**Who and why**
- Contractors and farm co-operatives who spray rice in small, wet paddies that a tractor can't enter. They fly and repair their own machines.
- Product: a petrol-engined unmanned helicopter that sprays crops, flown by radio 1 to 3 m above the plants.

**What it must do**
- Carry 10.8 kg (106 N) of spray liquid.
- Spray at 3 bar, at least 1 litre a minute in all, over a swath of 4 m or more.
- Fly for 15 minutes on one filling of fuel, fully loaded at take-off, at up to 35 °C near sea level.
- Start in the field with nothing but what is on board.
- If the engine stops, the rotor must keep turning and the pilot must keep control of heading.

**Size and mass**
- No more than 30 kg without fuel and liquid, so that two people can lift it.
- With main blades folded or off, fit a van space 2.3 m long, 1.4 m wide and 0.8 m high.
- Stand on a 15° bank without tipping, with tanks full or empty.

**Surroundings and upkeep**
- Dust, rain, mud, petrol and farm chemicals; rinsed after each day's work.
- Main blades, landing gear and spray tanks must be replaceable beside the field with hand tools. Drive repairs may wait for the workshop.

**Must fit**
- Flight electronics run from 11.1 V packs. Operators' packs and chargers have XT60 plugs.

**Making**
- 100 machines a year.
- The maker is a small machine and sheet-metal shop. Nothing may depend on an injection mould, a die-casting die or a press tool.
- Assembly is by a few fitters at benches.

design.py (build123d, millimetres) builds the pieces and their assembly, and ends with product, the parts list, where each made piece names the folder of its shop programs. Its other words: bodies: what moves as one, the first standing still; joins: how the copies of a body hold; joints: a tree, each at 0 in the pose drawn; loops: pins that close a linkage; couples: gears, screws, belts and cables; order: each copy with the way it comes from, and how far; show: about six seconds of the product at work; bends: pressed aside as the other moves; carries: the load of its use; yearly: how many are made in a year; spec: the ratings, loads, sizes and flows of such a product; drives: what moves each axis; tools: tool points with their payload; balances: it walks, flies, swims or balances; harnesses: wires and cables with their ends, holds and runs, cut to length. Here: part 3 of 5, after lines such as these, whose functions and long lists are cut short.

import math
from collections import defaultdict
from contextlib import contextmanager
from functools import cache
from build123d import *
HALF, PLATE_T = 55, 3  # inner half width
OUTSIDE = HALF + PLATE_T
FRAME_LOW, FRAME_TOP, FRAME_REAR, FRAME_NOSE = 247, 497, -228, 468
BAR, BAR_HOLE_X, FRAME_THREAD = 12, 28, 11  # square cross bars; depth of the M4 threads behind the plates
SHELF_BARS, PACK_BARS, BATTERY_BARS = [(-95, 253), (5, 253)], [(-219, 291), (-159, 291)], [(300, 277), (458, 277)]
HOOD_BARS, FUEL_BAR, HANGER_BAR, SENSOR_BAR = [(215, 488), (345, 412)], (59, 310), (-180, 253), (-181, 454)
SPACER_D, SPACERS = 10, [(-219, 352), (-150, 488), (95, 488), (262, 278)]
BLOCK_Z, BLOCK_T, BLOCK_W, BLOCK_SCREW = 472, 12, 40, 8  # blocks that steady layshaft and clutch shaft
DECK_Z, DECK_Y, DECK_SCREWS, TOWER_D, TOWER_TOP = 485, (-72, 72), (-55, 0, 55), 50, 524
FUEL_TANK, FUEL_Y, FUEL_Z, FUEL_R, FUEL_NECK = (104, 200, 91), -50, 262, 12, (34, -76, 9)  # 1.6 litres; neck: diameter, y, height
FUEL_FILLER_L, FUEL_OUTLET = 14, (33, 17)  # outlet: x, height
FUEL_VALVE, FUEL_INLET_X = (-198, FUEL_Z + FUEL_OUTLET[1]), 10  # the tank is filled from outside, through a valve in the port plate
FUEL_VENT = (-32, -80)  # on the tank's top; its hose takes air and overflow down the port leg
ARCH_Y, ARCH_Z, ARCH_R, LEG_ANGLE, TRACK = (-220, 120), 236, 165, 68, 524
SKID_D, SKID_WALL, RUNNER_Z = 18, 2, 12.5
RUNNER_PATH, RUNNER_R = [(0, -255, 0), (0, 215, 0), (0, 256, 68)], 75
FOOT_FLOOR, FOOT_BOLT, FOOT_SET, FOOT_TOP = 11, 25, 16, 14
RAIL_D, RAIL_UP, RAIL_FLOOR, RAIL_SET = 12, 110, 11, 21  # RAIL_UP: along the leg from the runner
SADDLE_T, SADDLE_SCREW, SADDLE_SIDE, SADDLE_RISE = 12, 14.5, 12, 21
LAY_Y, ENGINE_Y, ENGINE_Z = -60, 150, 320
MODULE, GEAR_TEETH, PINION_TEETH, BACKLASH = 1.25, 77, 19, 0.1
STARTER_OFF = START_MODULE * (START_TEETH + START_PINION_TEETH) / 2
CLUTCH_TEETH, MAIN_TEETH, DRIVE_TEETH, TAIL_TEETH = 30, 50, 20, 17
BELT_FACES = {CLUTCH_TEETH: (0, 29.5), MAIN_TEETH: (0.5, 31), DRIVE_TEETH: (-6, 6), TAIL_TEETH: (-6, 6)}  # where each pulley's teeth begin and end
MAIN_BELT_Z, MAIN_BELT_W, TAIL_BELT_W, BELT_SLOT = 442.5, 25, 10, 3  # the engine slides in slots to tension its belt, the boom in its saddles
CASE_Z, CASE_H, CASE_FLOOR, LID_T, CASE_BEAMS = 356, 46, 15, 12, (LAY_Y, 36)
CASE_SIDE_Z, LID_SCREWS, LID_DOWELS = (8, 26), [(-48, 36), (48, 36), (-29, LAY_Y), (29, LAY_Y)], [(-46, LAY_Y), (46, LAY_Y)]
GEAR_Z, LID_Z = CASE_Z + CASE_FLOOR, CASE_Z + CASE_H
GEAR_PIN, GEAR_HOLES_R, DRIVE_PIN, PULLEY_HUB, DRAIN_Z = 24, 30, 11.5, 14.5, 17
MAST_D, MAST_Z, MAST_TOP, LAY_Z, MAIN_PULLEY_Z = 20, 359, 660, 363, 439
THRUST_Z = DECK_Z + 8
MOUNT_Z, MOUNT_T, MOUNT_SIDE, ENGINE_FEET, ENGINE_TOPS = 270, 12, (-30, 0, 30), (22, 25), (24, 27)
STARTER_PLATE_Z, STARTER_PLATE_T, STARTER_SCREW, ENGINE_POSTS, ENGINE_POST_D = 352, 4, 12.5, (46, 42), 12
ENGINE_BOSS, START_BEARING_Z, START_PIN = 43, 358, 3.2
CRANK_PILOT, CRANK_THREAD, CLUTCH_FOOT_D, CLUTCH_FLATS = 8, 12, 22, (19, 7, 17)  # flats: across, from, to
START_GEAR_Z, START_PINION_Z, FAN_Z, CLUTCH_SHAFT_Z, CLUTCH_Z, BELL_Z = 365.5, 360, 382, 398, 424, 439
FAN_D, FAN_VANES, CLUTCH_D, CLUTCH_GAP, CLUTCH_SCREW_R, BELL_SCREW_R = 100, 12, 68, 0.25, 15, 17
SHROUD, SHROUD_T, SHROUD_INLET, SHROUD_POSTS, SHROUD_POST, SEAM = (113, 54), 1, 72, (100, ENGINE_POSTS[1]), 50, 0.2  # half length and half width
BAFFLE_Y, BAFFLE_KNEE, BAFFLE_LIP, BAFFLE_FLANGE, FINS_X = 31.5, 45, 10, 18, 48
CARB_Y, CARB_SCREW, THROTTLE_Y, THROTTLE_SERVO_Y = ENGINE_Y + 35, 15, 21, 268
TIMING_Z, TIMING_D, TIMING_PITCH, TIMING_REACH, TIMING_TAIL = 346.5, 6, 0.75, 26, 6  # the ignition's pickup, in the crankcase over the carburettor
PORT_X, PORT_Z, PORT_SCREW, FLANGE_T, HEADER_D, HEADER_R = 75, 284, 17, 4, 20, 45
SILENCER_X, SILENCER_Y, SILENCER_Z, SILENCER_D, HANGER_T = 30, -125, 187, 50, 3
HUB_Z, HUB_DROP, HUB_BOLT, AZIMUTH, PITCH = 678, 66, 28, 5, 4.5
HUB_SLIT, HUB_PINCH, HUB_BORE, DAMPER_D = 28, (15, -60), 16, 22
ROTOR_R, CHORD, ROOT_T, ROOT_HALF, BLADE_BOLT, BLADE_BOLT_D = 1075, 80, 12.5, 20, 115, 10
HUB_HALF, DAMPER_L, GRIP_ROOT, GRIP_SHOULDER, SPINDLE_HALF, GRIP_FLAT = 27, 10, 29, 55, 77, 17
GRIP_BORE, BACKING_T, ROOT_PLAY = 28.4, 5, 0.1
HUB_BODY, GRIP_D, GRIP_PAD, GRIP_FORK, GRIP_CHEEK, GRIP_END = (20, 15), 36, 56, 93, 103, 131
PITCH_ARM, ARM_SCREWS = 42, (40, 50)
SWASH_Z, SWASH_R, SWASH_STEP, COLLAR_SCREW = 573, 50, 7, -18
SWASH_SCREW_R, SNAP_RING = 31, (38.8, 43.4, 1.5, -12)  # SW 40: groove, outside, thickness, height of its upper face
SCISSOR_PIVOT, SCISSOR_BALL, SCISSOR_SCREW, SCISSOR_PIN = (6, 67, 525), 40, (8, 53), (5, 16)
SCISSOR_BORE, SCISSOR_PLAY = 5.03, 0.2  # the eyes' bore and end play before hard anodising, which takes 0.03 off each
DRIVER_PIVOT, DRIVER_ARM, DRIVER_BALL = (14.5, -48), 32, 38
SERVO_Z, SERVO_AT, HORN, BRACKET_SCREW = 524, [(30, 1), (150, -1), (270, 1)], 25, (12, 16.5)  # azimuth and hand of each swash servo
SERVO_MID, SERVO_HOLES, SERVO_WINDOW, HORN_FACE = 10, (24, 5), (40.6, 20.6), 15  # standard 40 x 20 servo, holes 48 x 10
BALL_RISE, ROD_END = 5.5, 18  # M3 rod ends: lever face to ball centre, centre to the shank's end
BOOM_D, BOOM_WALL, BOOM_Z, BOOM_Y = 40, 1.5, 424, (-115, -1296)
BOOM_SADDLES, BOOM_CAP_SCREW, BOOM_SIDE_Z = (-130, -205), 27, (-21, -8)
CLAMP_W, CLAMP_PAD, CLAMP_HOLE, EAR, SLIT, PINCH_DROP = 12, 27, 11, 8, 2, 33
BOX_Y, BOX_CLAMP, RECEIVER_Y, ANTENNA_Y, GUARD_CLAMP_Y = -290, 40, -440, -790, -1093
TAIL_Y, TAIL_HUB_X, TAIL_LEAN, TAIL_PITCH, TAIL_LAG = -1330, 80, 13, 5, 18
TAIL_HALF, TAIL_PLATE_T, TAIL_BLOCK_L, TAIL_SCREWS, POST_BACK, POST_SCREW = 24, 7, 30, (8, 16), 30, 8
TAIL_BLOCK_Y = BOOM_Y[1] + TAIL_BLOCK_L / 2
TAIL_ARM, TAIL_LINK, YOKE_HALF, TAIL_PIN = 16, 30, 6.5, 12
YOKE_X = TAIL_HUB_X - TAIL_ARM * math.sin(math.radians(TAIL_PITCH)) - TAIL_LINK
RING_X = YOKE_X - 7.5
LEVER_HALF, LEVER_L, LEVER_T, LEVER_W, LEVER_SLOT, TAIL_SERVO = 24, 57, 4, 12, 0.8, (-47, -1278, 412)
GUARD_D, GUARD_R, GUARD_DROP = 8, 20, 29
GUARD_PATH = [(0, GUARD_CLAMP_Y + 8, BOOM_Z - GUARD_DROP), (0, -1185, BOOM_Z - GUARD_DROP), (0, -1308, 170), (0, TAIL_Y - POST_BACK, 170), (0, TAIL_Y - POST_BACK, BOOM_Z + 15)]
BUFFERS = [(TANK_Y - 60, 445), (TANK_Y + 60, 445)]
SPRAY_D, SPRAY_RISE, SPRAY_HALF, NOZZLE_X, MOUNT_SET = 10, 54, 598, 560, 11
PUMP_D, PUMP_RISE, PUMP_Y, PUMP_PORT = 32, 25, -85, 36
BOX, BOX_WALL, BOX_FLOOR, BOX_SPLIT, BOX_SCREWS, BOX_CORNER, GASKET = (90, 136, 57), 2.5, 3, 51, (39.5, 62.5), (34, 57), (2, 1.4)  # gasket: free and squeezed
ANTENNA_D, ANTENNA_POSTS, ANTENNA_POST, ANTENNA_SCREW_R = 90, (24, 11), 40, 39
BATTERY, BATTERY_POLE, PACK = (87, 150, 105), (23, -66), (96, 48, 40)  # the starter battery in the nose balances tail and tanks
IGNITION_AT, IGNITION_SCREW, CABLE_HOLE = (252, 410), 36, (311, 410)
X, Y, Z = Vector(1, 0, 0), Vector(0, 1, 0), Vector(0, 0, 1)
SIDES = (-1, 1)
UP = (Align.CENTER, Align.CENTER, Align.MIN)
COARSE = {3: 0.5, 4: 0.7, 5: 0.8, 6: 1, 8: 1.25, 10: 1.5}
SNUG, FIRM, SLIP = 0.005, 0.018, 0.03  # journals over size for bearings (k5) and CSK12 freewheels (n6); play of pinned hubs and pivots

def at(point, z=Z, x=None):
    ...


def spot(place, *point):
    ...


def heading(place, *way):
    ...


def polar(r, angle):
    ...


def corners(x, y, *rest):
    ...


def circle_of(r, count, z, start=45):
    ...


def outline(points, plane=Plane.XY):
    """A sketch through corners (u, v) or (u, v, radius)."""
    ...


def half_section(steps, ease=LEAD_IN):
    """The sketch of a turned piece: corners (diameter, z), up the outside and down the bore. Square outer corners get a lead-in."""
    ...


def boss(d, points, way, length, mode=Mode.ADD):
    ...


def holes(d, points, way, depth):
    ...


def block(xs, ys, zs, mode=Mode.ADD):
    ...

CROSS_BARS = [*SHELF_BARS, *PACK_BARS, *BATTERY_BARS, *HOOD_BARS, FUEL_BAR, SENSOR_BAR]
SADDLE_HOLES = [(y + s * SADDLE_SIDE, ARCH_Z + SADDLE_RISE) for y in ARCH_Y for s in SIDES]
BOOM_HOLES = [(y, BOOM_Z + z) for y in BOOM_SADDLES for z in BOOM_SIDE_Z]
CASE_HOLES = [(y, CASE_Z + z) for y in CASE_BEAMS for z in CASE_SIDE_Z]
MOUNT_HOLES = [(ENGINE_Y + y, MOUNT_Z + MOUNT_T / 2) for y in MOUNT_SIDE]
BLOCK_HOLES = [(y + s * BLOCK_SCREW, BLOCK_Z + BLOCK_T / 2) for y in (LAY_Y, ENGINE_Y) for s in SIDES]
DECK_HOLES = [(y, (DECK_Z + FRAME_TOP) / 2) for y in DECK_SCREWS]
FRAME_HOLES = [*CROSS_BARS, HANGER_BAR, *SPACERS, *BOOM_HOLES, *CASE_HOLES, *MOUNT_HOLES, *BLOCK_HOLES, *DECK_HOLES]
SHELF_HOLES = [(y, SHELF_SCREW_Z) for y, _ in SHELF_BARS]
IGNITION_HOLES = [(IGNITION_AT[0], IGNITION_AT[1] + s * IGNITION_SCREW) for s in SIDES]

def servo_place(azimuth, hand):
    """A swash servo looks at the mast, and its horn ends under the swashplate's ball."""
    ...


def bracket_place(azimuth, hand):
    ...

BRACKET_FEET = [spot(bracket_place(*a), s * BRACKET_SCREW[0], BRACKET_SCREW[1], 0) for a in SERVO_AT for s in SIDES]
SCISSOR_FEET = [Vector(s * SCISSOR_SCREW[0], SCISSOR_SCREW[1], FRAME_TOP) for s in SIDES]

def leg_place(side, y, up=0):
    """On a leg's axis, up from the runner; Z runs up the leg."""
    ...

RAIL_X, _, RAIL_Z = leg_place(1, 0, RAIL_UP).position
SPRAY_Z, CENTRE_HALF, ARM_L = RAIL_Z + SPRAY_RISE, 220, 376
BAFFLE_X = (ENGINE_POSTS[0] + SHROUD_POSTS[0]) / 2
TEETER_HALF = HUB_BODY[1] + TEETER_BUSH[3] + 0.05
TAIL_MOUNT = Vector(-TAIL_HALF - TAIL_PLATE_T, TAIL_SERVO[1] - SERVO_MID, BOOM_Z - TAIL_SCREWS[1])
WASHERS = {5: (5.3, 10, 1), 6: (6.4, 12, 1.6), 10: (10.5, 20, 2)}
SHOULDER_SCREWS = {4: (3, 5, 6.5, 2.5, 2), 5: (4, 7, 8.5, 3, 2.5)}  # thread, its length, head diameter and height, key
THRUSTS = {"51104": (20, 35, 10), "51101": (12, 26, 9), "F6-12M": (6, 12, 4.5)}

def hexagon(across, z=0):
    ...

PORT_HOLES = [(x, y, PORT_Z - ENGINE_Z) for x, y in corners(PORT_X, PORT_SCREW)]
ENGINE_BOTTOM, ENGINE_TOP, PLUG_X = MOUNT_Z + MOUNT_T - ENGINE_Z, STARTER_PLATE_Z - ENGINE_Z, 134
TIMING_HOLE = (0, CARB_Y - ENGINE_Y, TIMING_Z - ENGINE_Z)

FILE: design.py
@cache
def make_engine():
    with BuildPart() as engine:
        extrude(outline(corners(32, CARB_Y - ENGINE_Y, 6), Plane.XY.offset(ENGINE_BOTTOM)), ENGINE_TOP - ENGINE_BOTTOM, Z)
        boss(ENGINE_BOSS, [(0, 0, 0)], Z, START_BEARING_Z - ENGINE_Z)
        boss(40 - SLIP, [(0, 0, 0)], Z, START_BEARING_Z + 7 - ENGINE_Z)
        for s in SIDES:
            boss(46, [(s * 30, 0, 0)], X * s, 78)
            boss(62, [(s * x, 0, 0) for x in range(FINS_X, 112, 6)], X * s, 2)  # fins
            boss(14, [(s * 108, 0, 0)], X * s, 14)  # spark plug and its cap
            boss(20, [(s * 122, 0, 0)], X * s, 22)
            block((s * PORT_X - 13, s * PORT_X + 13), (-23, 23), (PORT_Z - ENGINE_Z, -10))
            holes(HEADER_D - 2, [(s * PORT_X, 0, PORT_Z - ENGINE_Z)], Z, 20)
        holes(16.1, [(0, 0, -30)], Z, 80)
        holes(50, [(0, 0, -15.1)], Z, 30.2)
        holes(18, [(0, 0, 0)], Y, 40)
        holes(5, corners(*ENGINE_FEET, ENGINE_BOTTOM), Z, 12)
        holes(4, corners(*ENGINE_TOPS, ENGINE_TOP), -Z, 12)
        holes(4, PORT_HOLES, Z, 12)
        holes(4, [(0, CARB_Y - ENGINE_Y, s * CARB_SCREW) for s in SIDES], -Y, 9)
        holes(TIMING_D, [TIMING_HOLE], -Y, CARB_Y - ENGINE_Y)
    return engine.part


@cache
def make_crankshaft():
    fan, nut = FAN_Z - ENGINE_Z, CLUTCH_SHAFT_Z - ENGINE_Z
    pilot, top = nut + CRANK_PILOT, nut + CRANK_PILOT + CRANK_THREAD
    with BuildPart() as crank:
        revolve(half_section([(0, -29), (16, -29), (16, -15), (48, -15), (48, 15), (16, 15), (16, fan), (11.98, fan), (11.98, pilot), (10, pilot), (10, top), (0, top)], 0), Axis.Z)
        block((0, 7.5), (-2, 2), (fan + 2, nut - 2))
    return crank.part


@cache
def make_timing_pickup():  # comes with the engine, and reads the magnet in its crank once a turn
    with BuildPart() as pickup:
        boss(TIMING_D, [(0, 0, -TIMING_REACH)], Z, TIMING_REACH + TIMING_TAIL)
        extrude(hexagon(8), 3, Z)
    return pickup.part


@cache
def make_carburettor():
    with BuildPart() as carb:
        extrude(outline(corners(17, 21, 5), Plane.XZ), 34, Y)
        boss(22, [(0, 0, 0)], Y, 48)
        boss(4, [(11, THROTTLE_Y, 0)], -Z, 29)  # fuel nipple
        holes(18, [(0, 0, 0)], Y, 48)
        holes(5.06, [(-20, THROTTLE_Y, 0)], X, 40)
        holes(4.3, [(0, 0, s * CARB_SCREW) for s in SIDES], Y, 34)
    return carb.part


THROTTLE_X = OUTSIDE - HORN_FACE - 2 * BALL_RISE


@cache
def make_throttle():
    with BuildPart() as throttle:
        boss(5, [(-17, 0, 0)], X, THROTTLE_X + 17)
        with Locations(Rot(45, 0, 0)):
            Cylinder(8.6, 1)
        extrude(outline([(-4, -4, 4), (4, -4, 4), (4, HORN + 4, 4), (-4, HORN + 4, 4)], Plane.YZ.offset(THROTTLE_X)), 4, -X)
        holes(3, [(THROTTLE_X, 0, HORN)], -X, 4)
    return throttle.part


@cache
def make_air_filter():
    with BuildPart() as can:
        revolve(half_section([(22, 0), (28, 0), (28, 8), (50, 8), (50, 30), (44, 34), (0, 34), (0, 28), (22, 28)]), Axis.Z)
    return can.part


@cache
def make_starter_motor():
    with BuildPart() as motor:
        revolve(half_section([(0, -62), (36, -62), (36, 0), (13, 0), (13, 3), (6.06, 3), (6.06, -40), (0, -40)]), Axis.Z)
        holes(4, [(s * STARTER_SCREW, 0, 0) for s in SIDES], -Z, 10)
    return motor.part


@cache
def make_starter_shaft():
    with BuildPart() as shaft:
        boss(6, [(0, 0, -39.9)], Z, 63)
        holes(2.5, [(0, -3, START_PINION_Z + START_PIN - STARTER_PLATE_Z)], Y, 6)
    return shaft.part


@cache
def make_silencer():
    d = SILENCER_D
    with BuildPart() as can:
        revolve(half_section([(18, 0), (20, 0), (20, 18), (d, 30), (d, 215), (13, 278), (13, 322), (11, 322), (11, 277.5), (d - 2, 214.5), (d - 2, 31), (18, 19)], 0), Axis.Z)
    return can.part


@cache
def make_grommet(d, panel):
    with BuildPart() as grommet:
        revolve(half_section([(d, -2), (d + 6, -2), (d + 6, 0), (d + 4, 0), (d + 4, panel), (d + 6, panel), (d + 6, panel + 2), (d, panel + 2)], 0), Axis.Z)
    return grommet.part


@cache
def make_flanged_box(wide, high):  # ignition unit or starter relay
    with BuildPart() as unit:
        extrude(outline(corners(10, IGNITION_SCREW + 6, 4)), 3, Z)
        extrude(outline(corners(wide / 2, IGNITION_SCREW - 7, 3)), high, Z)
        holes(4.5, [(0, s * IGNITION_SCREW) for s in SIDES], Z, 3)
    return unit.part


@cache
def make_servo_case():
    """z = 0 is the flange's face on the output side."""
    with BuildPart() as case:
        extrude(Pos(SERVO_MID, 0, -28) * outline(corners(20, 10, 2)), 37, Z)
        extrude(Pos(SERVO_MID, 0) * outline(corners(27.5, 9.5, 2)), 2.5, -Z)
        holes(3.6, [(SERVO_MID + x, y) for x, y in corners(*SERVO_HOLES)], -Z, 3)
        holes(6.06, [(0, 0, -3)], Z, 12)
    return case.part


@cache
def make_servo_horn():
    with BuildPart() as horn:
        boss(6, [(0, 0, -3)], Z, HORN_FACE + 3)
        extrude(outline([(-6, -6.5, 5), (HORN + 3.7, -3.7, 3.6), (HORN + 3.7, 3.7, 3.6), (-6, 6.5, 5)], Plane.XY.offset(HORN_FACE)), 4, -Z)
        holes(3, [(HORN, 0, HORN_FACE)], -Z, 4)
    return horn.part


@cache
def make_hall_sensor():
    with BuildPart() as sensor:
        boss(8, [(0, 0, GEAR_Z + 18.5 - LID_Z - LID_T)], Z, 32)
        extrude(hexagon(12), 3, Z)
    return sensor.part


@cache
def make_oil_filler():
    with BuildPart() as plug:
        revolve(half_section([(2, -8), (8, -8), (8, 6), (11, 6), (11, 9), (0, 9), (0, 6), (2, 6)], 0), Axis.Z)
        extrude(hexagon(11), 4, Z)
        holes(2, [(0, 0, 0)], Z, 6)
        holes(1, [(-5, 0, 5)], X, 10)
    return plug.part


@cache
def make_screw_cap(neck, d, high, vent=0):
    """z = 0 seals on the neck."""
    with BuildPart() as cap:
        revolve(half_section([(neck, 3 - high), (d, 3 - high), (d - 1.5, 1), (d - 5, 3), (0, 3), (0, 0), (neck, 0)], 0), Axis.Z)
        holes(3, circle_of(d / 2 + 0.2, 24, 7 - high), Z, high)  # grip flutes
        if vent:
            holes(vent, [(0, 0, 0)], Z, 3)
    return cap.part


@cache
def make_fuel_pickup():
    with BuildPart() as fitting:
        revolve(half_section([(2.5, -90), (7.5, -90), (7.5, -75), (5, -75), (5, -8), (8, -8), (8, 0), (12, 0), (12, 2), (4, 2), (4, 10), (2.5, 10)], 0), Axis.Z)
    return fitting.part


@cache
def make_fuel_inlet():
    with BuildPart() as fitting:
        revolve(half_section([(2.5, -4), (8, -4), (8, 0), (12, 0), (12, 2), (4, 2), (4, 10), (2.5, 10)], 0), Axis.Z)
    return fitting.part


@cache
def make_fuel_valve():
    with BuildPart() as valve:
        revolve(half_section([(2.5, -17), (4, -17), (4, -9), (8, -9), (8, 0), (13, 0), (13, 2), (11, 3), (5, 3), (5, -6), (2.5, -6)], 0), Axis.Z)
    return valve.part


@cache
def make_tank_outlet():
    with BuildPart() as outlet:
        revolve(half_section([(5, -20), (7, -20), (7, -8), (21, -8), (21, 0), (12, 0), (12, 30), (0, 30), (0, 28), (9, 28), (9, 2), (5, 2)], 0), Axis.Z)
        for z in range(4, 26, 4):  # strainer slots
            block((-7, 7), (-3, 3), (z, z + 1.5), Mode.SUBTRACT)
    return outlet.part


@cache
def make_spray_pump():
    with BuildPart() as pump:
        revolve(half_section([(0, -32), (PUMP_D, -32), (PUMP_D, 16), (PUMP_D + 4, 16), (PUMP_D + 4, PUMP_PORT + 10), (0, PUMP_PORT + 10)], 0.8), Axis.Z)
        boss(7, [(-30, 0, PUMP_PORT)], X, 60)
        holes(5, [(-30, 0, PUMP_PORT)], X, 60)
    return pump.part


NOZZLE_OFF, NOZZLE_BARB = -15, (-24, 26)


@cache
def make_nozzle_body():
    """Clamps on the arm along X, which points outboard."""
    with BuildPart() as nozzle:
        boss(18, [(-9, 0, 0)], X, 18)
        boss(15, [(0, NOZZLE_OFF, -46)], Z, 80)
        boss(7, [(NOZZLE_BARB[0], NOZZLE_OFF, NOZZLE_BARB[1])], X, 42)
        boss(14, [(0, NOZZLE_OFF, -26)], -X, 16)
        boss(26, [(-14, NOZZLE_OFF, -26)], -X, 20)  # anti-drip valve
        holes(SPRAY_D, [(-9, 0, 0)], X, 18)
        holes(5, [(0, NOZZLE_OFF, -46)], Z, 76)
        holes(4.5, [(0, NOZZLE_OFF, NOZZLE_BARB[1])], -X, 30)
    return nozzle.part


@cache
def make_nozzle_cap():
    with BuildPart() as cap:
        revolve(half_section([(1.2, -18), (10, -18), (12, -12), (22, -12), (22, 10), (15, 10), (15, 0), (5, 0), (5, -15), (1.2, -17)], 0), Axis.Z)
        for s in SIDES:
            block((s * 10, s * 16), (-1.5, 1.5), (-11, 4))
    return cap.part


@cache
def make_battery():
    with BuildPart() as battery:
        extrude(outline(corners(BATTERY[0] / 2, BATTERY[1] / 2, 3)), BATTERY[2], Z)
        for s in SIDES:
            with Locations((s * BATTERY_POLE[0], BATTERY_POLE[1], BATTERY[2])):
                Box(6, 10, 5, align=UP)
    return battery.part


@cache
def make_soft_box(size, r):
    with BuildPart() as unit:
        Box(*size, align=UP)
        fillet(unit.edges(), r)
    return unit.part


@cache
def make_charging_plug():
    with BuildPart() as plug:
        extrude(outline([(-8, -4), (5, -4), (8, -1.5), (8, 1.5), (5, 4), (-8, 4)]), 16, Z)
        extrude(outline([(-7, -3), (4.5, -3), (7, -1), (7, 1), (4.5, 3), (-7, 3)]), 24, Z)
        holes(3.5, [(s * 3.6, 0, 24) for s in SIDES], -Z, 8)
    return plug.part


ANTENNA_HOLES = corners(*ANTENNA_POSTS, 0) + circle_of(ANTENNA_SCREW_R, 4, 0, 0)


@cache
def make_antenna():
    with BuildPart() as puck:
        revolve(outline([(0, 0), (ANTENNA_D / 2, 0, 2), (ANTENNA_D / 2, 11, 5), (ANTENNA_D / 2 - 16, 18, 20), (0, 18)], Plane.XZ), Axis.Z)
        holes(3, ANTENNA_HOLES, Z, 8)
        holes(6, [(-19, -12, 18)], -Z, 1)  # status lamp
    return puck.part


@cache
def make_toggle_switch():
    with BuildPart() as switch:
        block((-6.5, 6.5), (-4, 4), (-13, -BOX_WALL))
        block((-5, 5), (-0.4, 0.4), (-18, -13))
        revolve(half_section([(0, -3), (6, -3), (6, 5), (2.7, 5), (3.2, 13.5), (0, 14.7)], 0), Axis.Z)
    return switch.part


@cache
def make_thin_nut(m, across, high):
    with BuildPart() as nut:
        extrude(hexagon(across), high, Z)
        holes(m, [(0, 0, 0)], Z, high)
    return nut.part


# ---------------------------------------------------------------- where each copy sits, in the order of assembly
# Screws in metal threads go in with threadlocker, rings in aluminium with retaining compound, the gear lid, oil drain, timing pickup, box screws and exhaust flanges with sealant.
# Ball bearings are sealed on both sides. Those of the drive are pressed on their shafts by the inner ring; their housings slide over them and find their place before the frame's screws are tightened.
# Main pulley and clutch bell go on with their lower bearing only, by a tube on its inner ring; the upper one follows, pressed on both rings at once.

PLACES, BODIES, JOINS, STANDARD, ORDER = defaultdict(list), defaultdict(list, frame=[]), [], {}, []
BENCHES = [ORDER]


def numbers(vector):
    return [round(v, 5) + 0 for v in Vector(vector)]


def copy_of(piece, place, body):
    PLACES[piece].append(place)
    BODIES[body].append(f"{piece}-{len(PLACES[piece])}")
    return BODIES[body][-1]


def step(copies, way, travel=None):
    """way: where they come from, a path of moves, or how they are laid in place."""
    how = {"in_place": way} if isinstance(way, str) else {"path": [numbers(v) for v in way]} if isinstance(way, list) else {"from": numbers(way), "travel": travel}
    BENCHES[-1].append({"put": list(copies), **how})


def put(piece, place, way=Z, travel=40, body="frame", **held):
    """held: join=copy, such as press=housing."""
    copy = copy_of(piece, place, body)
    step([copy], way, travel)
    JOINS.extend([copy, other, kind] for kind, other in held.items())
    return copy


@contextmanager
def aside(name, way, travel=None):
    BENCHES.append([])
    yield
    steps = BENCHES.pop()
    BENCHES[-1].append({"group": name, "steps": steps})
    step(["@" + name], way, travel)


def fasteners(piece, bought, places, travel, body):
    STANDARD[piece], ways = {"bought": bought} if isinstance(bought, str) else bought, defaultdict(list)
    copies = [copy_of(piece, place, body) for place in places]
    for copy, place in zip(copies, places):
        ways[tuple(numbers(heading(place, 0, 0, 1)))].append(copy)
    for way, some in ways.items():
        step(some, way, travel)
    return copies


def thread(m, start, way, depth, male=False, pitch=None):
    return {"male": male, "d": m, "pitch": pitch or COARSE[m], "from": numbers(start), "to": numbers(Vector(start) + way * depth)}


def cap_screws(m, length, places, body="frame"):
    return fasteners(f"Cap screw M{m}x{length}", f"ISO4762 M{m}x{length}", places, length + 10, body)


def button_screws(m, length, places, body="frame", clear=10):
    return fasteners(f"Button screw M{m}x{length}", f"ISO7380 M{m}x{length}", places, length + clear, body)


def set_screws(m, length, places, body="frame"):
    return fasteners(f"Set screw M{m}x{length}", f"ISO4026 M{m}x{length}", places, length + 10, body)


def shoulder_screws(d, length, places, body):
    m, threaded = SHOULDER_SCREWS[d][:2]
    bought = {"bought": f"shoulder screw {d} x {length}, M{m} thread", "material": "stainless steel 304", "threads": [thread(m, (0, 0, -length), -Z, threaded, True)]}
    return fasteners(f"Shoulder screw {d}x{length}", bought, places, length + 10, body)


def lock_nuts(m, places, body="frame"):
    return fasteners(f"Lock nut M{m}", f"ISO10511 M{m}", places, 15, body)


def shanked_bolt(piece, head, m, length, place, grip, body):
    """Its plain shank passes right through the work; the thread begins inside the washer."""
    washer, far = WASHERS[m][2], place * at((0, 0, -grip), -Z)
    bought = {"bought": f"{piece.lower()} M{m} x {length}, class 12.9, {head}, plain shank", "material": "alloy steel 42CrMo4", "finish": "blackened steel",
              "threads": [thread(m, (0, 0, -length), Z, length - grip, True)]}
    fasteners(f"{piece} M{m}x{length}", bought, [place], length + 10, body)
    fasteners(f"Washer M{m}", f"ISO7089 M{m}", [far], 20, body)
    lock_nuts(m, [far * Pos(0, 0, washer)], body)


def dowel(d, length, middle, way, into, body="frame"):
    STANDARD[f"Dowel {d}x{length}"] = {"bought": f"ISO2338 {d}x{length}"}
    return put(f"Dowel {d}x{length}", at(Vector(middle) - way * (length / 2), way), way, length + 30, body, press=into)


def cross_pin(d, length, middle, way, shaft, body):
    STANDARD[f"Spring pin {d}x{length}"] = {"bought": f"coiled spring pin ISO 8748 {d} x {length}", "material": "spring steel"}
    put(f"Spring pin {d}x{length}", at(Vector(middle) - way * (length / 2), way), way, length + 30, body, press=shaft)


THIN_BEARINGS = {"3808": ("double-row ball bearing 3808-2RS, 40 x 52 x 10", 22), "6808": ("ball bearing 6808-2RS, 40 x 52 x 7", 16)}  # name, grams of each ring


def bearing(name, mouth, way, outer_body, inner_body, housing=None, held="press"):
    """mouth: the middle of its outer face; way: where it comes from. Gives the inner ring."""
    place, pair, (sold_as, grams) = at(mouth, -way), [], THIN_BEARINGS.get(name, (f"BEARING {name}", 0))
    for ring, body in (("outer", outer_body), ("inner", inner_body)):
        STANDARD[f"Bearing {name} {ring}"] = {"bought": sold_as, **({"material": "bearing steel 100Cr6", "grams": grams} if grams else {})}
        pair.append(copy_of(f"Bearing {name} {ring}", place, body))
    step(pair, way, 160)
    JOINS.extend([[pair[0], housing, held]] if housing else [])
    return pair[1]


def shaft_bearing(name, mouth, way, body, shaft):
    """Pressed on a shaft of the drive. Gives the outer ring."""
    inner = bearing(name, mouth, way, "frame", body)
    JOINS.append([inner, shaft, "press"])
    return inner.replace("inner", "outer")


def freewheel(z, way, pulley, shaft):
    rings = [copy_of(f"Freewheel {ring}", LAY * at((0, 0, z), -way), "layshaft") for ring in ("outer", "inner")]
    step(rings, way, 30)
    JOINS.extend([[rings[0], pulley, "press"], [rings[1], shaft, "press"]])


def bond(housing, *rings):
    JOINS.extend([ring, housing, "glue"] for ring in rings)


def thrust_bearing(name, seat, way, housing_body, shaft_body):
    """seat: the middle of the housing's shoulder; way: where it comes from. Gives both washers."""
    pair = []
    for k, (washer, body) in enumerate((("housing", housing_body), ("shaft", shaft_body))):
        piece = f"Thrust bearing {THRUSTS[name][0]} {washer} washer"
        STANDARD[piece] = {"bought": f"thrust ball bearing {name}", "material": "bearing steel 100Cr6"}
        pair.append(copy_of(piece, at(Vector(seat) + way * (k * THRUSTS[name][2] / 2), way), body))
    step(pair, way, 100)
    return pair


def servo(kind, place, body):
    """Gives case and horn."""
    pair = [copy_of(f"{kind} servo", place, "frame"), copy_of(f"{kind} servo horn", place, body)]
    step(pair, heading(place, 0, 0, -1), 40)
    return pair


def servo_screws(place, length=8):
    cap_screws(3, length, [place * Pos(SERVO_MID + x, y, -2.5) * Rot(180, 0, 0) for x, y in corners(*SERVO_HOLES)])


def horn_ball(place, body):
    """A rod end's seat is (centre, the way its screw comes from, the lever's body, the screw's length)."""
    return spot(place, HORN, 0, HORN_FACE + BALL_RISE), heading(place, 0, 0, 1), body, 14


def rod_end(seat, toward, body):
    centre, axis, lever, _ = seat
    step([copy_of("Rod end", at(centre, axis - toward * axis.dot(toward), toward), body), copy_of("Rod end ball", at(centre, axis), lever)], -toward, 30)


def ball_screw(seat):
    centre, axis, lever, length = seat
    cap_screws(3, length, [at(centre + axis * (10 - BALL_RISE), axis)], lever)


def threaded_rod(a, b, body):
    length, way = round((b - a).length), (b - a).normalized()
    fasteners(f"Control rod {length}", f"ROD M3x{length}", [at((a + b) / 2 + way * (length / 2), way)], 30, body)


def control_link(body, first, second, way, travel=None, screwed=2):
    toward = (second[0] - first[0]).normalized()
    with aside(body, way, travel):
        threaded_rod(first[0] + toward * 10, second[0] - toward * 10, body)
        rod_end(first, toward, body)
        rod_end(second, -toward, body)
    for seat in (first, second)[:screwed]:
        ball_screw(seat)
    LINKS.append((body, first, second))


def scissors(name, carrier, shoulder, reach, out, seat, *way_in):
    """An arm and a link between the carrier and one of the swashplate's rings; out: the side on which the arm lies."""
    ball, arm, link, (d, long) = seat[0], f"{name} arm", f"{name} link", SCISSOR_PIN
    elbow = shoulder + reach * DRIVER_ARM
    with aside(name, *way_in):
        top = elbow - out * 4.5
        way = (ball - top).normalized()
        put("Scissor link", at(top, out, way), body=link)
        threaded_rod(top + way * 10, ball - way * 10, link)
        rod_end(seat, -way, link)
        put("Scissor arm", at(shoulder + out * SCISSOR_PLAY / 2, out, reach), out, body=arm)
        shoulder_screws(d, long, [at(elbow + out * long, out)], link)
    shoulder_screws(d, long, [at(shoulder + out * long, out)], carrier)
    ball_screw(seat)
    SCISSORS.append((name, carrier, shoulder, elbow, seat))


def side_places(side, places, proud=0):
    return [at((side * (OUTSIDE + proud), y, z), X * side) for y, z in places]


def pinch_screw(place, screw_y, body="frame"):
    cap_screws(4, 16, [place * at((EAR, screw_y, 0), X)], body)


def on_boom(y):
    return at((0, y, BOOM_Z), -Y, X)


def fit_side_plate(side):
    plate = put("Side plate", at((HALF if side > 0 else -OUTSIDE, 0, 0), X, Y))
    STANDARD["Clinch stud"] = {"bought": "STUD M4x12"}
    for place in side_places(side, SHELF_HOLES + IGNITION_HOLES, -PLATE_T):
        put("Clinch stud", place, X * -side, 20, press=plate)
    for y in ARCH_Y:
        put("Arch saddle", Pos(side * (HALF - SADDLE_T / 2), y, ARCH_Z), X * -side)
    put("Foam pad", at((side * HALF, FUEL_Y, FUEL_Z + 22), X * -side, Y), X * -side, glue=plate)
    for place in side_places(side, BUFFERS):
        put("Rubber buffer", place, X * side)
    button_screws(4, 12, side_places(side, SADDLE_HOLES) + [at((side * HALF, y, z), X * -side) for y, z in BUFFERS])
    put("Starter relay" if side > 0 else "Ignition unit", at((side * OUTSIDE, *IGNITION_AT), X * side, Y * side), X * side)
    lock_nuts(4, side_places(side, IGNITION_HOLES, 3))
    put("Cable grommet", at((side * HALF, *CABLE_HOLE), X * side), X * side)
    if side < 0:
        put("Fuel valve", at((-OUTSIDE, *FUEL_VALVE), -X), -X)
        fasteners("Thin nut", "ISO4035 M8", [at((-HALF, *FUEL_VALVE), X)], 25, "frame")
    return plate


LINKS, SCISSORS = [], []
ROTOR = Rot(0, 0, AZIMUTH)
MAST = Rot(0, 0, AZIMUTH - 90)
LAY = Pos(0, LAY_Y) * Rot(0, 0, -90 - AZIMUTH * GEAR_TEETH / PINION_TEETH)
CRANK = Pos(0, ENGINE_Y)
STARTER = Pos(0, ENGINE_Y - STARTER_OFF)
THROTTLE_AT, THROTTLE_SERVO = Vector(0, CARB_Y + THROTTLE_Y, ENGINE_Z), at((OUTSIDE, THROTTLE_SERVO_Y, ENGINE_Z), -X, Z)
LATER_HOLES = [*SHELF_BARS, PACK_BARS[0]]  # their screws also take the shelves and struts

# Port plate and what spans the frame
PLATES = {-1: fit_side_plate(-1)}
bars = {p: put("Cross bar", Pos(0, *p) * Rot(90 * (p == HANGER_BAR), 0, 0), X) for p in CROSS_BARS + [HANGER_BAR]}

for p in SPACERS:
    put("Frame spacer", at((0, *p), X), X)
boom_saddles = [put("Boom saddle", Pos(0, y, BOOM_Z), X) for y in BOOM_SADDLES]
button_screws(4, 12, side_places(-1, [p for p in [*bars, *SPACERS, *BOOM_HOLES] if p not in LATER_HOLES]))
for p, way in ((SHELF_BARS[0], Z), (SHELF_BARS[1], Z), (FUEL_BAR, -Y), (PACK_BARS[1], Y)):
    put("Foam pad", at(Vector(0, *p) + way * (BAR / 2), way, X), way, glue=bars[p])

with aside("gearbox", X, 130):
    with aside("gear lid", Z, 40):
        lid = put("Gear lid", Pos(0, 0, LID_Z))
        put("Lip seal", Pos(0, 0, LID_Z), -Z, press=lid)
        put("Rotor speed sensor", Pos(-GEAR_HOLES_R, 0, LID_Z + LID_T))
        put("Oil filler", Pos(GEAR_HOLES_R, 0, LID_Z + LID_T))
    with aside("layshaft", -Z, 140):
        layshaft = put("Layshaft", LAY * Pos(0, 0, LAY_Z), body="layshaft")
        bond(lid, shaft_bearing("6001", (0, LAY_Y, LID_Z), -Z, "layshaft", layshaft))
        put("Pinion", LAY * Pos(0, 0, GEAR_Z), -Z, 50, "layshaft")
        cross_pin(4, 20, (0, LAY_Y, GEAR_Z + GEAR_PIN), heading(LAY, 0, 1, 0), layshaft, "layshaft")
    put("Layshaft seal", Pos(0, LAY_Y, LID_Z + LID_T - 3), Z, 80, press=lid)
    mast = put("Mast", Pos(0, 0, MAST_Z) * MAST, Z, 80, "rotor")
    put("Main gear", Pos(0, 0, GEAR_Z) * MAST, -Z, 60, "rotor")
    cross_pin(6, 32, (0, 0, GEAR_Z + GEAR_PIN), heading(MAST, 0, 1, 0), mast, "rotor")
    feet = [shaft_bearing("6004", (0, 0, MAST_Z), -Z, "rotor", mast), shaft_bearing("6000", (0, LAY_Y, LAY_Z), -Z, "layshaft", layshaft)]
    with aside("gear case", -Z, 70):
        case = put("Gear case", Pos(0, 0, CASE_Z))
        bond(case, *feet)
        put("Drain plug", at((-HALF, LAY_Y, CASE_Z + DRAIN_Z), -X), -X)
        for x, y in LID_DOWELS:
            dowel(5, 16, (x, y, LID_Z), Z, case)
    cap_screws(4, 20, [Pos(x, y, LID_Z + LID_T) for x, y in LID_SCREWS])
    with aside("drive pulley", Z, 90):
        pulley = put("Drive pulley", LAY * Pos(0, 0, BOOM_Z), body="layshaft")
        put("Pulley flange", LAY * Pos(0, 0, BOOM_Z + 6), body="layshaft", press=pulley)
    cross_pin(3, 24, (0, LAY_Y, BOOM_Z + DRIVE_PIN), heading(LAY, 0, 1, 0), layshaft, "layshaft")
    with aside("main pulley", Z, 240):
        pulley = put("Main pulley", LAY * Pos(0, 0, MAIN_PULLEY_Z), body="layshaft")
        freewheel(MAIN_PULLEY_Z, -Z, pulley, layshaft)
    freewheel(BLOCK_Z - 2, Z, pulley, layshaft)
    put("Spacer ring", LAY * Pos(0, 0, BLOCK_Z - 2), body="layshaft")
button_screws(4, 12, side_places(-1, CASE_HOLES))
put("Foam pad", at((0, -25, CASE_Z), -Z, X), -Z, glue=case)

FUEL_NIPPLE = Vector(FUEL_OUTLET[0], FUEL_Y + FUEL_TANK[1] / 2, FUEL_Z + FUEL_OUTLET[1])
FUEL_INLET = Vector(FUEL_INLET_X, FUEL_Y - FUEL_TANK[1] / 2, FUEL_VALVE[1])
VENT_NIPPLE = Vector(*FUEL_VENT, FUEL_TANK[2]) + (0, FUEL_Y, FUEL_Z)
with aside("fuel tank", X, 130):
    fuel_tank = put("Fuel tank", Pos(0, FUEL_Y, FUEL_Z))
    place = Pos(0, FUEL_Y + FUEL_NECK[1] + FUEL_R, FUEL_Z + FUEL_TANK[2] + FUEL_NECK[2])
    put("Fuel filler", place, weld=fuel_tank)  # spin-welded
    put("Fuel cap", place * Pos(0, 0, FUEL_FILLER_L))
    put("Fuel pickup", at(FUEL_NIPPLE, Y), Y, 100, weld=fuel_tank)
    put("Fuel inlet", at(FUEL_INLET, -Y), -Y, weld=fuel_tank)
    put("Fuel vent", Pos(VENT_NIPPLE), weld=fuel_tank)

with aside("engine", X, 220):
    step([copy_of("Engine", CRANK * Pos(0, 0, ENGINE_Z), "frame"), copy_of("Crankshaft", CRANK * Pos(0, 0, ENGINE_Z), "crank")], Z, 40)
    put("Timing pickup", at((0, CARB_Y, TIMING_Z), Y, X), Y)
    put("Engine mount", CRANK * Pos(0, 0, MOUNT_Z), -Z)
    cap_screws(5, 20, [CRANK * at(p, -Z) for p in corners(*ENGINE_FEET, MOUNT_Z)])
    plate_top = STARTER_PLATE_Z + STARTER_PLATE_T
    with aside("starter", Z, 140):
        put("Starter plate", CRANK * Pos(0, 0, STARTER_PLATE_Z))
        step([copy_of("Starter motor", STARTER * Pos(0, 0, STARTER_PLATE_Z), "frame"), copy_of("Starter shaft", STARTER * Pos(0, 0, STARTER_PLATE_Z) * Rot(0, 0, -90), "starter")], -Z, 40)
        button_screws(4, 12, [STARTER * Pos(s * STARTER_SCREW, 0, plate_top) for s in SIDES])
        put("Starter pinion", STARTER * Pos(0, 0, START_PINION_Z) * Rot(0, 0, -90), body="starter")
        cross_pin(2.5, 12, spot(STARTER, 0, 0, START_PINION_Z + START_PIN), X, "Starter shaft-1", "starter")
    button_screws(4, 12, [CRANK * Pos(p) for p in corners(*ENGINE_TOPS, plate_top)])
    for u, v in corners(1, 1):
        put("Baffle", CRANK * at((u * BAFFLE_X, v * BAFFLE_Y, STARTER_PLATE_Z), Y * v, X * -v), Y * v)
        put("Engine post", CRANK * Pos(u * ENGINE_POSTS[0], v * ENGINE_POSTS[1], (plate_top + BLOCK_Z) / 2))
        put("Shroud post", CRANK * Pos(u * SHROUD_POSTS[0], v * SHROUD_POSTS[1], plate_top))
        button_screws(4, 12, [CRANK * at((u * x, v * y, STARTER_PLATE_Z - SHROUD_T), -Z) for x, y in (ENGINE_POSTS, SHROUD_POSTS)])
    with aside("starter gear", Z, 130):
        gear = put("Starter gear", CRANK * Pos(0, 0, START_GEAR_Z) * Rot(0, 0, -90), body="starter gear")
        put("Starter clutch", CRANK * Pos(0, 0, START_GEAR_Z), body="starter gear", press=gear)
        bond("Engine-1", bearing("6808", (0, ENGINE_Y, START_BEARING_Z), -Z, "starter gear", "frame", gear))
    put("Fan washer", CRANK * Pos(0, 0, FAN_Z), Z, 50, "crank")
    put("Fan", CRANK * Pos(0, 0, FAN_Z), Z, 50, "crank")
    with aside("clutch", Z, 50):
        clutch_shaft = put("Clutch shaft", CRANK * Pos(0, 0, CLUTCH_SHAFT_Z), body="crank")
        put("Clutch", CRANK * Pos(0, 0, CLUTCH_Z), Z, 70, "crank")
        cap_screws(4, 12, [CRANK * at(p, -Z) for p in circle_of(CLUTCH_SCREW_R, 4, CLUTCH_Z - 5)], "crank")
    put("Shroud", CRANK * Pos(0, 0, plate_top + SHROUD_POST), Z, 140)
    button_screws(4, 10, [CRANK * Pos(p) for p in corners(*SHROUD_POSTS, plate_top + SHROUD_POST + SHROUD_T)])
    with aside("clutch bell", Z, 80):
        pulley = put("Clutch pulley", CRANK * Pos(0, 0, BELL_Z), body="bell")
        JOINS.append([bearing("6901", (0, ENGINE_Y, BELL_Z + 1), -Z, "bell", "crank", pulley), clutch_shaft, "press"])
        place = CRANK * Pos(0, 0, BELL_Z + BELT_FACES[CLUTCH_TEETH][1])
        put("Clutch flange", place, body="bell")
        button_screws(3, 6, [place * Pos(p) for p in circle_of(BELL_SCREW_R, 4, 1)], "bell")
        bell = put("Clutch bell", CRANK * Pos(0, 0, BELL_Z), -Z, body="bell")
        button_screws(4, 10, [CRANK * at(p, -Z) for p in circle_of(BELL_SCREW_R, 4, BELL_Z - 3)], "bell")
        put("Clutch lining", CRANK * Pos(0, 0, BELL_Z - 17), -Z, body="bell", glue=bell)
    JOINS.append([bearing("6901", (0, ENGINE_Y, BLOCK_Z - 2), Z, "bell", "crank", pulley), clutch_shaft, "press"])
    put("Spacer ring", CRANK * Pos(0, 0, BLOCK_Z - 2), body="crank")
    step([copy_of("Carburettor", Pos(0, CARB_Y, ENGINE_Z), "frame"), copy_of("Throttle", Pos(THROTTLE_AT), "throttle")], Y, 50)
    cap_screws(4, 40, [at((0, CARB_Y + 34, ENGINE_Z + s * CARB_SCREW), Y) for s in SIDES])
    put("Air filter", at((0, CARB_Y + 39, ENGINE_Z), Y), Y, clamp="Carburettor-1")
button_screws(4, 12, side_places(-1, MOUNT_HOLES))
put("Tail belt", Pos(0, LAY_Y, BOOM_Z), "threaded")  # both belts are endless, and drop over the shafts' free ends
put("Main belt", Pos(0, LAY_Y, MAIN_BELT_Z), "threaded")
for piece, y, body, shaft in (("Bearing block", LAY_Y, "layshaft", layshaft), ("Clutch bridge", ENGINE_Y, "crank", clutch_shaft)):
    ring = shaft_bearing("6001", (0, y, BLOCK_Z + 8), Z, body, shaft)
    bond(put(piece, Pos(0, y, BLOCK_Z)), ring)
cap_screws(4, 20, [CRANK * Pos(p) for p in corners(*ENGINE_POSTS, BLOCK_Z + BLOCK_T)])
with aside("mast block", Z, 190):
    deck = put("Mast block", Pos(0, 0, DECK_Z))
    JOINS.append([thrust_bearing("51104", (0, 0, THRUST_Z + 10), -Z, "frame", "rotor")[1], mast, "press"])
    put("Mast seal", Pos(0, 0, DECK_Z), -Z, press=deck)
bond(deck, shaft_bearing("6004", (0, 0, TOWER_TOP), Z, "rotor", mast))
button_screws(4, 12, side_places(-1, BLOCK_HOLES + DECK_HOLES))

# Starboard plate and throttle
with aside("starboard plate", X, 120):
    PLATES[1] = fit_side_plate(1)
button_screws(4, 12, side_places(1, [p for p in FRAME_HOLES if p not in LATER_HOLES]))
throttle_servo = servo("Throttle", THROTTLE_SERVO, "throttle horn")
servo_screws(THROTTLE_SERVO, 6)
control_link("throttle link", horn_ball(THROTTLE_SERVO, "throttle horn"), (THROTTLE_AT + (THROTTLE_X + BALL_RISE, 0, HORN), X, "throttle", 14), [Y * 8, Vector(0, 4, 24), Z * 60])

# Arches
arches, pumps, nozzles = [], {}, {}
for y in ARCH_Y:
    arches.append(put("Skid arch", Pos(0, y), -Z, 110))
    for side in SIDES:
        place = Pos(side * (HALF - SADDLE_T / 2), y, ARCH_Z)
        put("Arch cap", place, [Z * -9, X * (side * 30)], clamp=arches[-1])
        cap_screws(4, 16, [place * at((0, s * SADDLE_SCREW, -8), -Z) for s in SIDES])

# Exhaust
for side, header in ((-1, "Port header"), (1, "Starboard header")):
    port = Pos(side * PORT_X, ENGINE_Y, PORT_Z)
    with aside(header.lower(), [Z * -20, Y * 330, Z * -100]):
        put("Header flange", port * Pos(0, 0, -FLANGE_T), weld=put(header, port))  # TIG
    cap_screws(4, 12, [port * at((0, s * PORT_SCREW, -FLANGE_T), -Z) for s in SIDES])
    put("Exhaust coupler", at((side * SILENCER_X, SILENCER_Y - 16, SILENCER_Z), Y), -Y, clamp=f"{header}-1")
HANGER = at((0, HANGER_BAR[0] - BAR / 2, SILENCER_Z), -Y, X)
hanger = put("Silencer hanger", HANGER, -Z, 80)
button_screws(4, 12, [HANGER * Pos(s * BAR_HOLE_X, HANGER_BAR[1] - SILENCER_Z, HANGER_T) for s in SIDES])
for k, side in enumerate(SIDES, 1):
    put("Silencer grommet", HANGER * Pos(side * SILENCER_X, 0), -Y)
    put("Silencer", at((side * SILENCER_X, SILENCER_Y, SILENCER_Z), -Y), -Y, 130, clamp=f"Exhaust coupler-{k}")

# Side rails, pumps, runners and spray boom
for side in SIDES:
    down, rail_at = heading(leg_place(side, 0), 0, 0, -1), lambda y, z=0: (side * RAIL_X, y, RAIL_Z + z)
    with aside(f"rail {side:+}", down, 130):
        rail = put("Side rail", at(rail_at(ARCH_Y[0] + RAIL_FLOOR), Y))
        place = at(rail_at(PUMP_Y, PUMP_RISE), Y * -side, X * side)
        clamp = put("Pump clamp", place, -Y, 150, clamp=rail)
        pumps[side] = put("Spray pump", at(rail_at(PUMP_Y, PUMP_RISE), Y, X), Y, 50, clamp=clamp)
        pinch_screw(place, -PUMP_RISE - RAIL_D / 2 - 6)
        place = at(rail_at(0), -Y, X)
        put("Arm mount", place, Y, 130, clamp=rail)
        pinch_screw(place, -RAIL_D / 2 - 6)
        ends = [leg_place(side, y, RAIL_UP) * Rot(0, 0, turn) for y, turn in zip(ARCH_Y, (0, 180))]
        for place, arch in zip(ends, arches):
            put("Rail clamp", place, heading(place, 0, -1, 0), clamp=arch)
        set_screws(4, 5, [place * at((0, RAIL_SET, -11), -Z) for place in ends])
    for place in ends:
        pinch_screw(place, -17)
    with aside(f"runner {side:+}", down, 50):
        skid = Pos(side * TRACK / 2, 0, RUNNER_Z)
        runner = put("Runner", skid)
        for y in ARCH_Y[::-1]:
            put("Skid foot", leg_place(side, y), -Y, 420)
            set_screws(4, 5, [leg_place(side, y) * Pos(0, s * FOOT_SET, FOOT_TOP) for s in SIDES])
        for end in (0, 2):
            way = (Vector(RUNNER_PATH[end]) - Vector(RUNNER_PATH[1])).normalized()
            put("Tube plug", skid * at(RUNNER_PATH[end], way), way, press=runner)
    cap_screws(3, 30, [leg_place(side, y) * at((0, -12, FOOT_BOLT), -Y) for y in ARCH_Y])
    lock_nuts(3, [leg_place(side, y) * at((0, 12, FOOT_BOLT), Y) for y in ARCH_Y])
put("Centre tube", at((-CENTRE_HALF, 0, SPRAY_Z), X), X, 500)
for side in SIDES:
    arm = put("Spray arm", at((side * (SPRAY_HALF - ARM_L), 0, SPRAY_Z), X * side), X * side)
    set_screws(4, 5, [Pos(side * RAIL_X + s * MOUNT_SET, 0, SPRAY_Z + 10) for s in SIDES])
    place = at((side * NOZZLE_X, 0, SPRAY_Z), Z, X * side)
    nozzles[side] = put("Nozzle body", place, X * side, 90, clamp=arm)
    put("Nozzle cap", place * Pos(0, NOZZLE_OFF, -46), -Z)

# Servos, swashplate and head
COLLAR = Pos(0, 0, TOWER_TOP + 6) * ROTOR
put("Mast collar", COLLAR, Z, 150, "rotor", clamp=mast)
pinch_screw(COLLAR, COLLAR_SCREW, "rotor")
put("Scissor post", Pos(0, 0, FRAME_TOP))
button_screws(4, 12, [Pos(p + Z * 4) for p in SCISSOR_FEET])
SWASH, HEAD = Pos(0, 0, SWASH_Z) * ROTOR, Pos(0, 0, HUB_Z) * ROTOR
with aside("swashplate", Z, 120):
    upper = put("Swash upper ring", SWASH, body="upper ring")
    step([copy_of("Swash bearing race", SWASH, "upper ring"), copy_of("Swash ball", SWASH, "swash ball")], Z, 40)
    with aside("lower ring", -Z, 30):
        lower = put("Swash lower ring", Pos(0, 0, SWASH_Z), body="lower ring")
        ring = bearing("3808", (0, 0, SWASH_Z - 2), Z, "lower ring", "upper ring", lower)
        put("Swash retainer", Pos(0, 0, SWASH_Z - 2), body="lower ring")
        button_screws(3, 6, [Pos(*polar(SWASH_SCREW_R, a), SWASH_Z - 1) for a, _ in SERVO_AT], "lower ring")
    put("Snap ring", SWASH, -Z, 20, "upper ring", snap=upper)
    JOINS += [["Swash bearing race-1", upper, "press"], [ring, upper, "glue"]]  # retaining compound
scissors("scissor", "frame", Vector(SCISSOR_PIVOT), -Y, -X, (Vector(5 + BALL_RISE, SCISSOR_BALL, SWASH_Z - SWASH_STEP), X, "lower ring", 16), [Z * 11, Y * 60])
for a in SERVO_AT:
    put("Servo bracket", bracket_place(*a), Vector(polar(1, a[0])), 60)
button_screws(4, 12, [Pos(p + Z * 4) for p in BRACKET_FEET])
swash_servos = []
for k, a in enumerate(SERVO_AT, 1):
    out, place = Vector(polar(1, a[0])), servo_place(*a)
    ends = horn_ball(place, f"horn {k}"), (out * SWASH_R + Z * (SWASH_Z - SWASH_STEP), out, "lower ring", 16)
    with aside(f"swash servo {k}", [out * 0.5 + Z * 22, out * 50]):
        swash_servos.append(servo("Swash", place, f"horn {k}"))
        control_link(f"servo link {k}", *ends, -out, 30, screwed=1)
    servo_screws(place)
    ball_screw(ends[1])

GRIPS = [HEAD * Rot(0, 0, turn) * at((0, 0, 0), X, -Y) * Rot(0, 0, -PITCH) for turn in (0, 180)]
with aside("head", Z, 70):
    hub = put("Rotor hub", HEAD, body="rotor")
    for s in SIDES:
        put("Teeter bush", HEAD * at((0, s * HUB_BODY[1], 0), Y * s), heading(HEAD, 0, s, 0), body="rotor", press=hub)
    pin = put("Teeter pin", HEAD * at((0, 0, 0), Y, Z), heading(HEAD, 0, 1, 0), body="spindle")
    spindle = put("Spindle", HEAD * at((0, 0, 0), X, Z), heading(HEAD, 1, 0, 0), 120, "spindle", glue=pin)  # the dampers centre it while the compound sets
    for s in SIDES:
        place = HEAD * at((0, s * TEETER_HALF, 0), Y * s)
        put("Teeter cap", place, heading(HEAD, 0, s, 0), body="spindle")
        button_screws(4, 8, [place * Pos(0, 0, 3)], "spindle")
    for k, place in enumerate(GRIPS, 1):
        out, body = heading(place, 0, 0, 1), f"grip {k}"
        put("Damper", place * Pos(0, 0, HUB_HALF - DAMPER_L), out, 70, "rotor")
        put("Spacer ring", place * Pos(0, 0, HUB_HALF), out, 60, "spindle")
        with aside(body, out, 90):
            grip = put("Blade grip", place, body=body)
            JOINS.append([bearing("6901", spot(place, 0, 0, GRIP_ROOT), -out, body, "spindle", grip), spindle, "press"])  # a push fit, so that the thrust bearing takes the pull
            put("Pitch arm", place, heading(place, 1, 0, 0), body=body)
            cap_screws(4, 12, [place * at((GRIP_FLAT + 6, 0, z), X) for z in ARM_SCREWS], body)
        thrust_bearing("51101", spot(place, 0, 0, GRIP_SHOULDER), out, body, "spindle")
        put("Backing ring", place * Pos(0, 0, SPINDLE_HALF - 8 - BACKING_T), out, 90, "spindle")
        bearing("6001", spot(place, 0, 0, SPINDLE_HALF), out, body, "spindle", grip)
        put("Spindle washer", place * Pos(0, 0, SPINDLE_HALF), out, 80, "spindle")
        fasteners("Cap screw M8x16", "ISO4762 M8x16", [place * Pos(0, 0, SPINDLE_HALF + 2.5)], 90, "spindle")
        for turn in (0, 180):
            put("Cheek pad", place * Pos(0, 0, BLADE_BOLT) * Rot(0, 0, turn), out, body=body, glue=grip)
JOINS.append([hub, mast, "clamp"])
shanked_bolt("Hub bolt", "socket head", 6, 50, HEAD * at((-HUB_BODY[0], 0, -HUB_BOLT), -X), 2 * HUB_BODY[0], "rotor")
cap_screws(4, 25, [HEAD * at((s * HUB_PINCH[0], HUB_BODY[1], HUB_PINCH[1]), Y) for s in SIDES], "rotor")
for k, (place, s) in enumerate(zip(GRIPS, SIDES), 1):
    control_link(f"pitch link {k}", (spot(place, PITCH_ARM, 0, 0), heading(place, 0, 0, -1), f"grip {k}", 16),
                 (spot(SWASH, 0, s * PITCH_ARM, SWASH_STEP), heading(SWASH, 0, s, 0), "upper ring", 16), heading(SWASH, 0, s, 0), 40)
scissors("driver", "rotor", spot(HEAD, DRIVER_PIVOT[0], -HUB_BODY[1], DRIVER_PIVOT[1]), heading(HEAD, 1, 0, 0), heading(HEAD, 0, -1, 0),
         (spot(SWASH, DRIVER_BALL, -5 - BALL_RISE, SWASH_STEP), heading(HEAD, 0, -1, 0), "upper ring", 16), heading(HEAD, 1, 0, 0), 40)

# Boom and tail
CLAMP_YS, PAD_Z = (BOX_Y + BOX_CLAMP, BOX_Y - BOX_CLAMP, RECEIVER_Y, ANTENNA_Y), BOOM_Z + CLAMP_PAD
boom = put("Tail boom", on_boom(BOOM_Y[0]), -Y, BOOM_Y[0] - TAIL_Y + 30)  # the belt is drawn through it
for y in BOOM_SADDLES:
    put("Boom cap", Pos(0, y, BOOM_Z), Z, 100, clamp=boom)
    cap_screws(4, 25, [Pos(s * BOOM_CAP_SCREW, y, BOOM_Z + 16) for s in SIDES])
for y in CLAMP_YS:
    put("Boom clamp", on_boom(y), -Y, y - BOOM_Y[1] + 20, clamp=boom)
    if y != ANTENNA_Y:
        pinch_screw(on_boom(y), -PINCH_DROP)
guard_clamp = put("Guard clamp", on_boom(GUARD_CLAMP_Y), -Y, 230, clamp=boom)

TAIL = Pos(0, TAIL_Y, BOOM_Z)
TAIL_SHAFT = TAIL * Rot(TAIL_LEAN, 0, 0) * at((0, 0, 0), X, -Z)
TAIL_HEADS = [TAIL * Rot(TAIL_LEAN + turn, 0, 0) * at((TAIL_HUB_X, 0, 0), Z, -Y) for turn in (0, 180)]
TAIL_GRIPS = [head * Rot(0, 0, -TAIL_PITCH) for head in TAIL_HEADS]
YOKE_PINS = [spot(head, TAIL_ARM, YOKE_X - TAIL_HUB_X, YOKE_HALF) for head in TAIL_HEADS]
GRIP_PINS = [spot(grip, TAIL_ARM, 0, YOKE_HALF) for grip in TAIL_GRIPS]
LEVER = TAIL * at((RING_X, -POST_BACK, 0), -Z, Y)
TAIL_SERVO_AT, TAIL_OUT = at(TAIL_SERVO, -Z, -Y), TAIL_HALF + TAIL_PLATE_T
put("Tail block", on_boom(TAIL_BLOCK_Y), -Y, 100, clamp=boom)
with aside("tail shaft", -X, 140):  # into the belt's loop, while the housing is open
    tail_shaft = put("Tail shaft", TAIL_SHAFT, body="tail rotor")
    pulley = put("Tail pulley", TAIL_SHAFT, -X, 70, "tail rotor")
put("Pulley flange", TAIL_SHAFT * Pos(0, 0, 6), X, 100, "tail rotor", press=pulley)
cross_pin(3, 24, spot(TAIL_SHAFT, 0, 0, DRIVE_PIN), heading(TAIL_SHAFT, 0, -1, 0), tail_shaft, "tail rotor")
put("Tail spacer", TAIL_SHAFT * Pos(0, 0, PULLEY_HUB), X, 100, "tail rotor")
for side in SIDES:
    with aside(f"tail plate {side:+}", X * side, 90):
        plate = put("Tail plate", TAIL * at((side * TAIL_HALF, 0, 0), X * side, Y))
        JOINS.append([bearing("698", spot(TAIL, side * TAIL_HALF, 0, 0), X * -side, "frame", "tail rotor", plate), tail_shaft, "press"])
    button_screws(3, 12, [at((side * TAIL_OUT, TAIL_BLOCK_Y + y, BOOM_Z + z), X * side) for y, z in corners(*TAIL_SCREWS) if side > 0 or z > 0])
with aside("tail guard", [Y * -20, Z * -60]):
    put("Tail post", TAIL * Pos(0, -POST_BACK))
    put("Tail guard", Pos(GUARD_PATH[0]), -Z, 60, clamp=guard_clamp)
    set_screws(3, 4, [TAIL * at((0, -POST_BACK - GUARD_D / 2 - 4, s * POST_SCREW), -Y) for s in SIDES])
button_screws(3, 12, [TAIL * at((-TAIL_OUT, -POST_BACK, s * POST_SCREW), -X) for s in SIDES])
put("Lever block", TAIL * Pos(TAIL_OUT, -POST_BACK), X)
cap_screws(3, 30, [TAIL * at((TAIL_OUT + 16, -POST_BACK, s * POST_SCREW), X) for s in SIDES])
put("Tail servo mount", Pos(TAIL_MOUNT), -X)
button_screws(3, 16, [at((TAIL_MOUNT.X - 4, TAIL_BLOCK_Y + s * TAIL_SCREWS[0], TAIL_MOUNT.Z), -X) for s in SIDES])
tail_servo = servo("Tail", TAIL_SERVO_AT, "tail horn")
servo_screws(TAIL_SERVO_AT)
with aside("pitch slider", X, 70):
    sleeve = put("Slider sleeve", TAIL_SHAFT * Pos(0, 0, RING_X), body="slider")
    with aside("slider ring", X, 30):
        ring = put("Slider ring", TAIL * at((RING_X, 0, 0), X, Y), body="slider ring")
        bearing("6800", spot(TAIL, RING_X + 2.5, 0, 0), X, "slider ring", "slider", ring)
    put("Slider yoke", TAIL_SHAFT * Pos(0, 0, YOKE_X) * Rot(0, 0, 90), X, body="slider", press=sleeve)
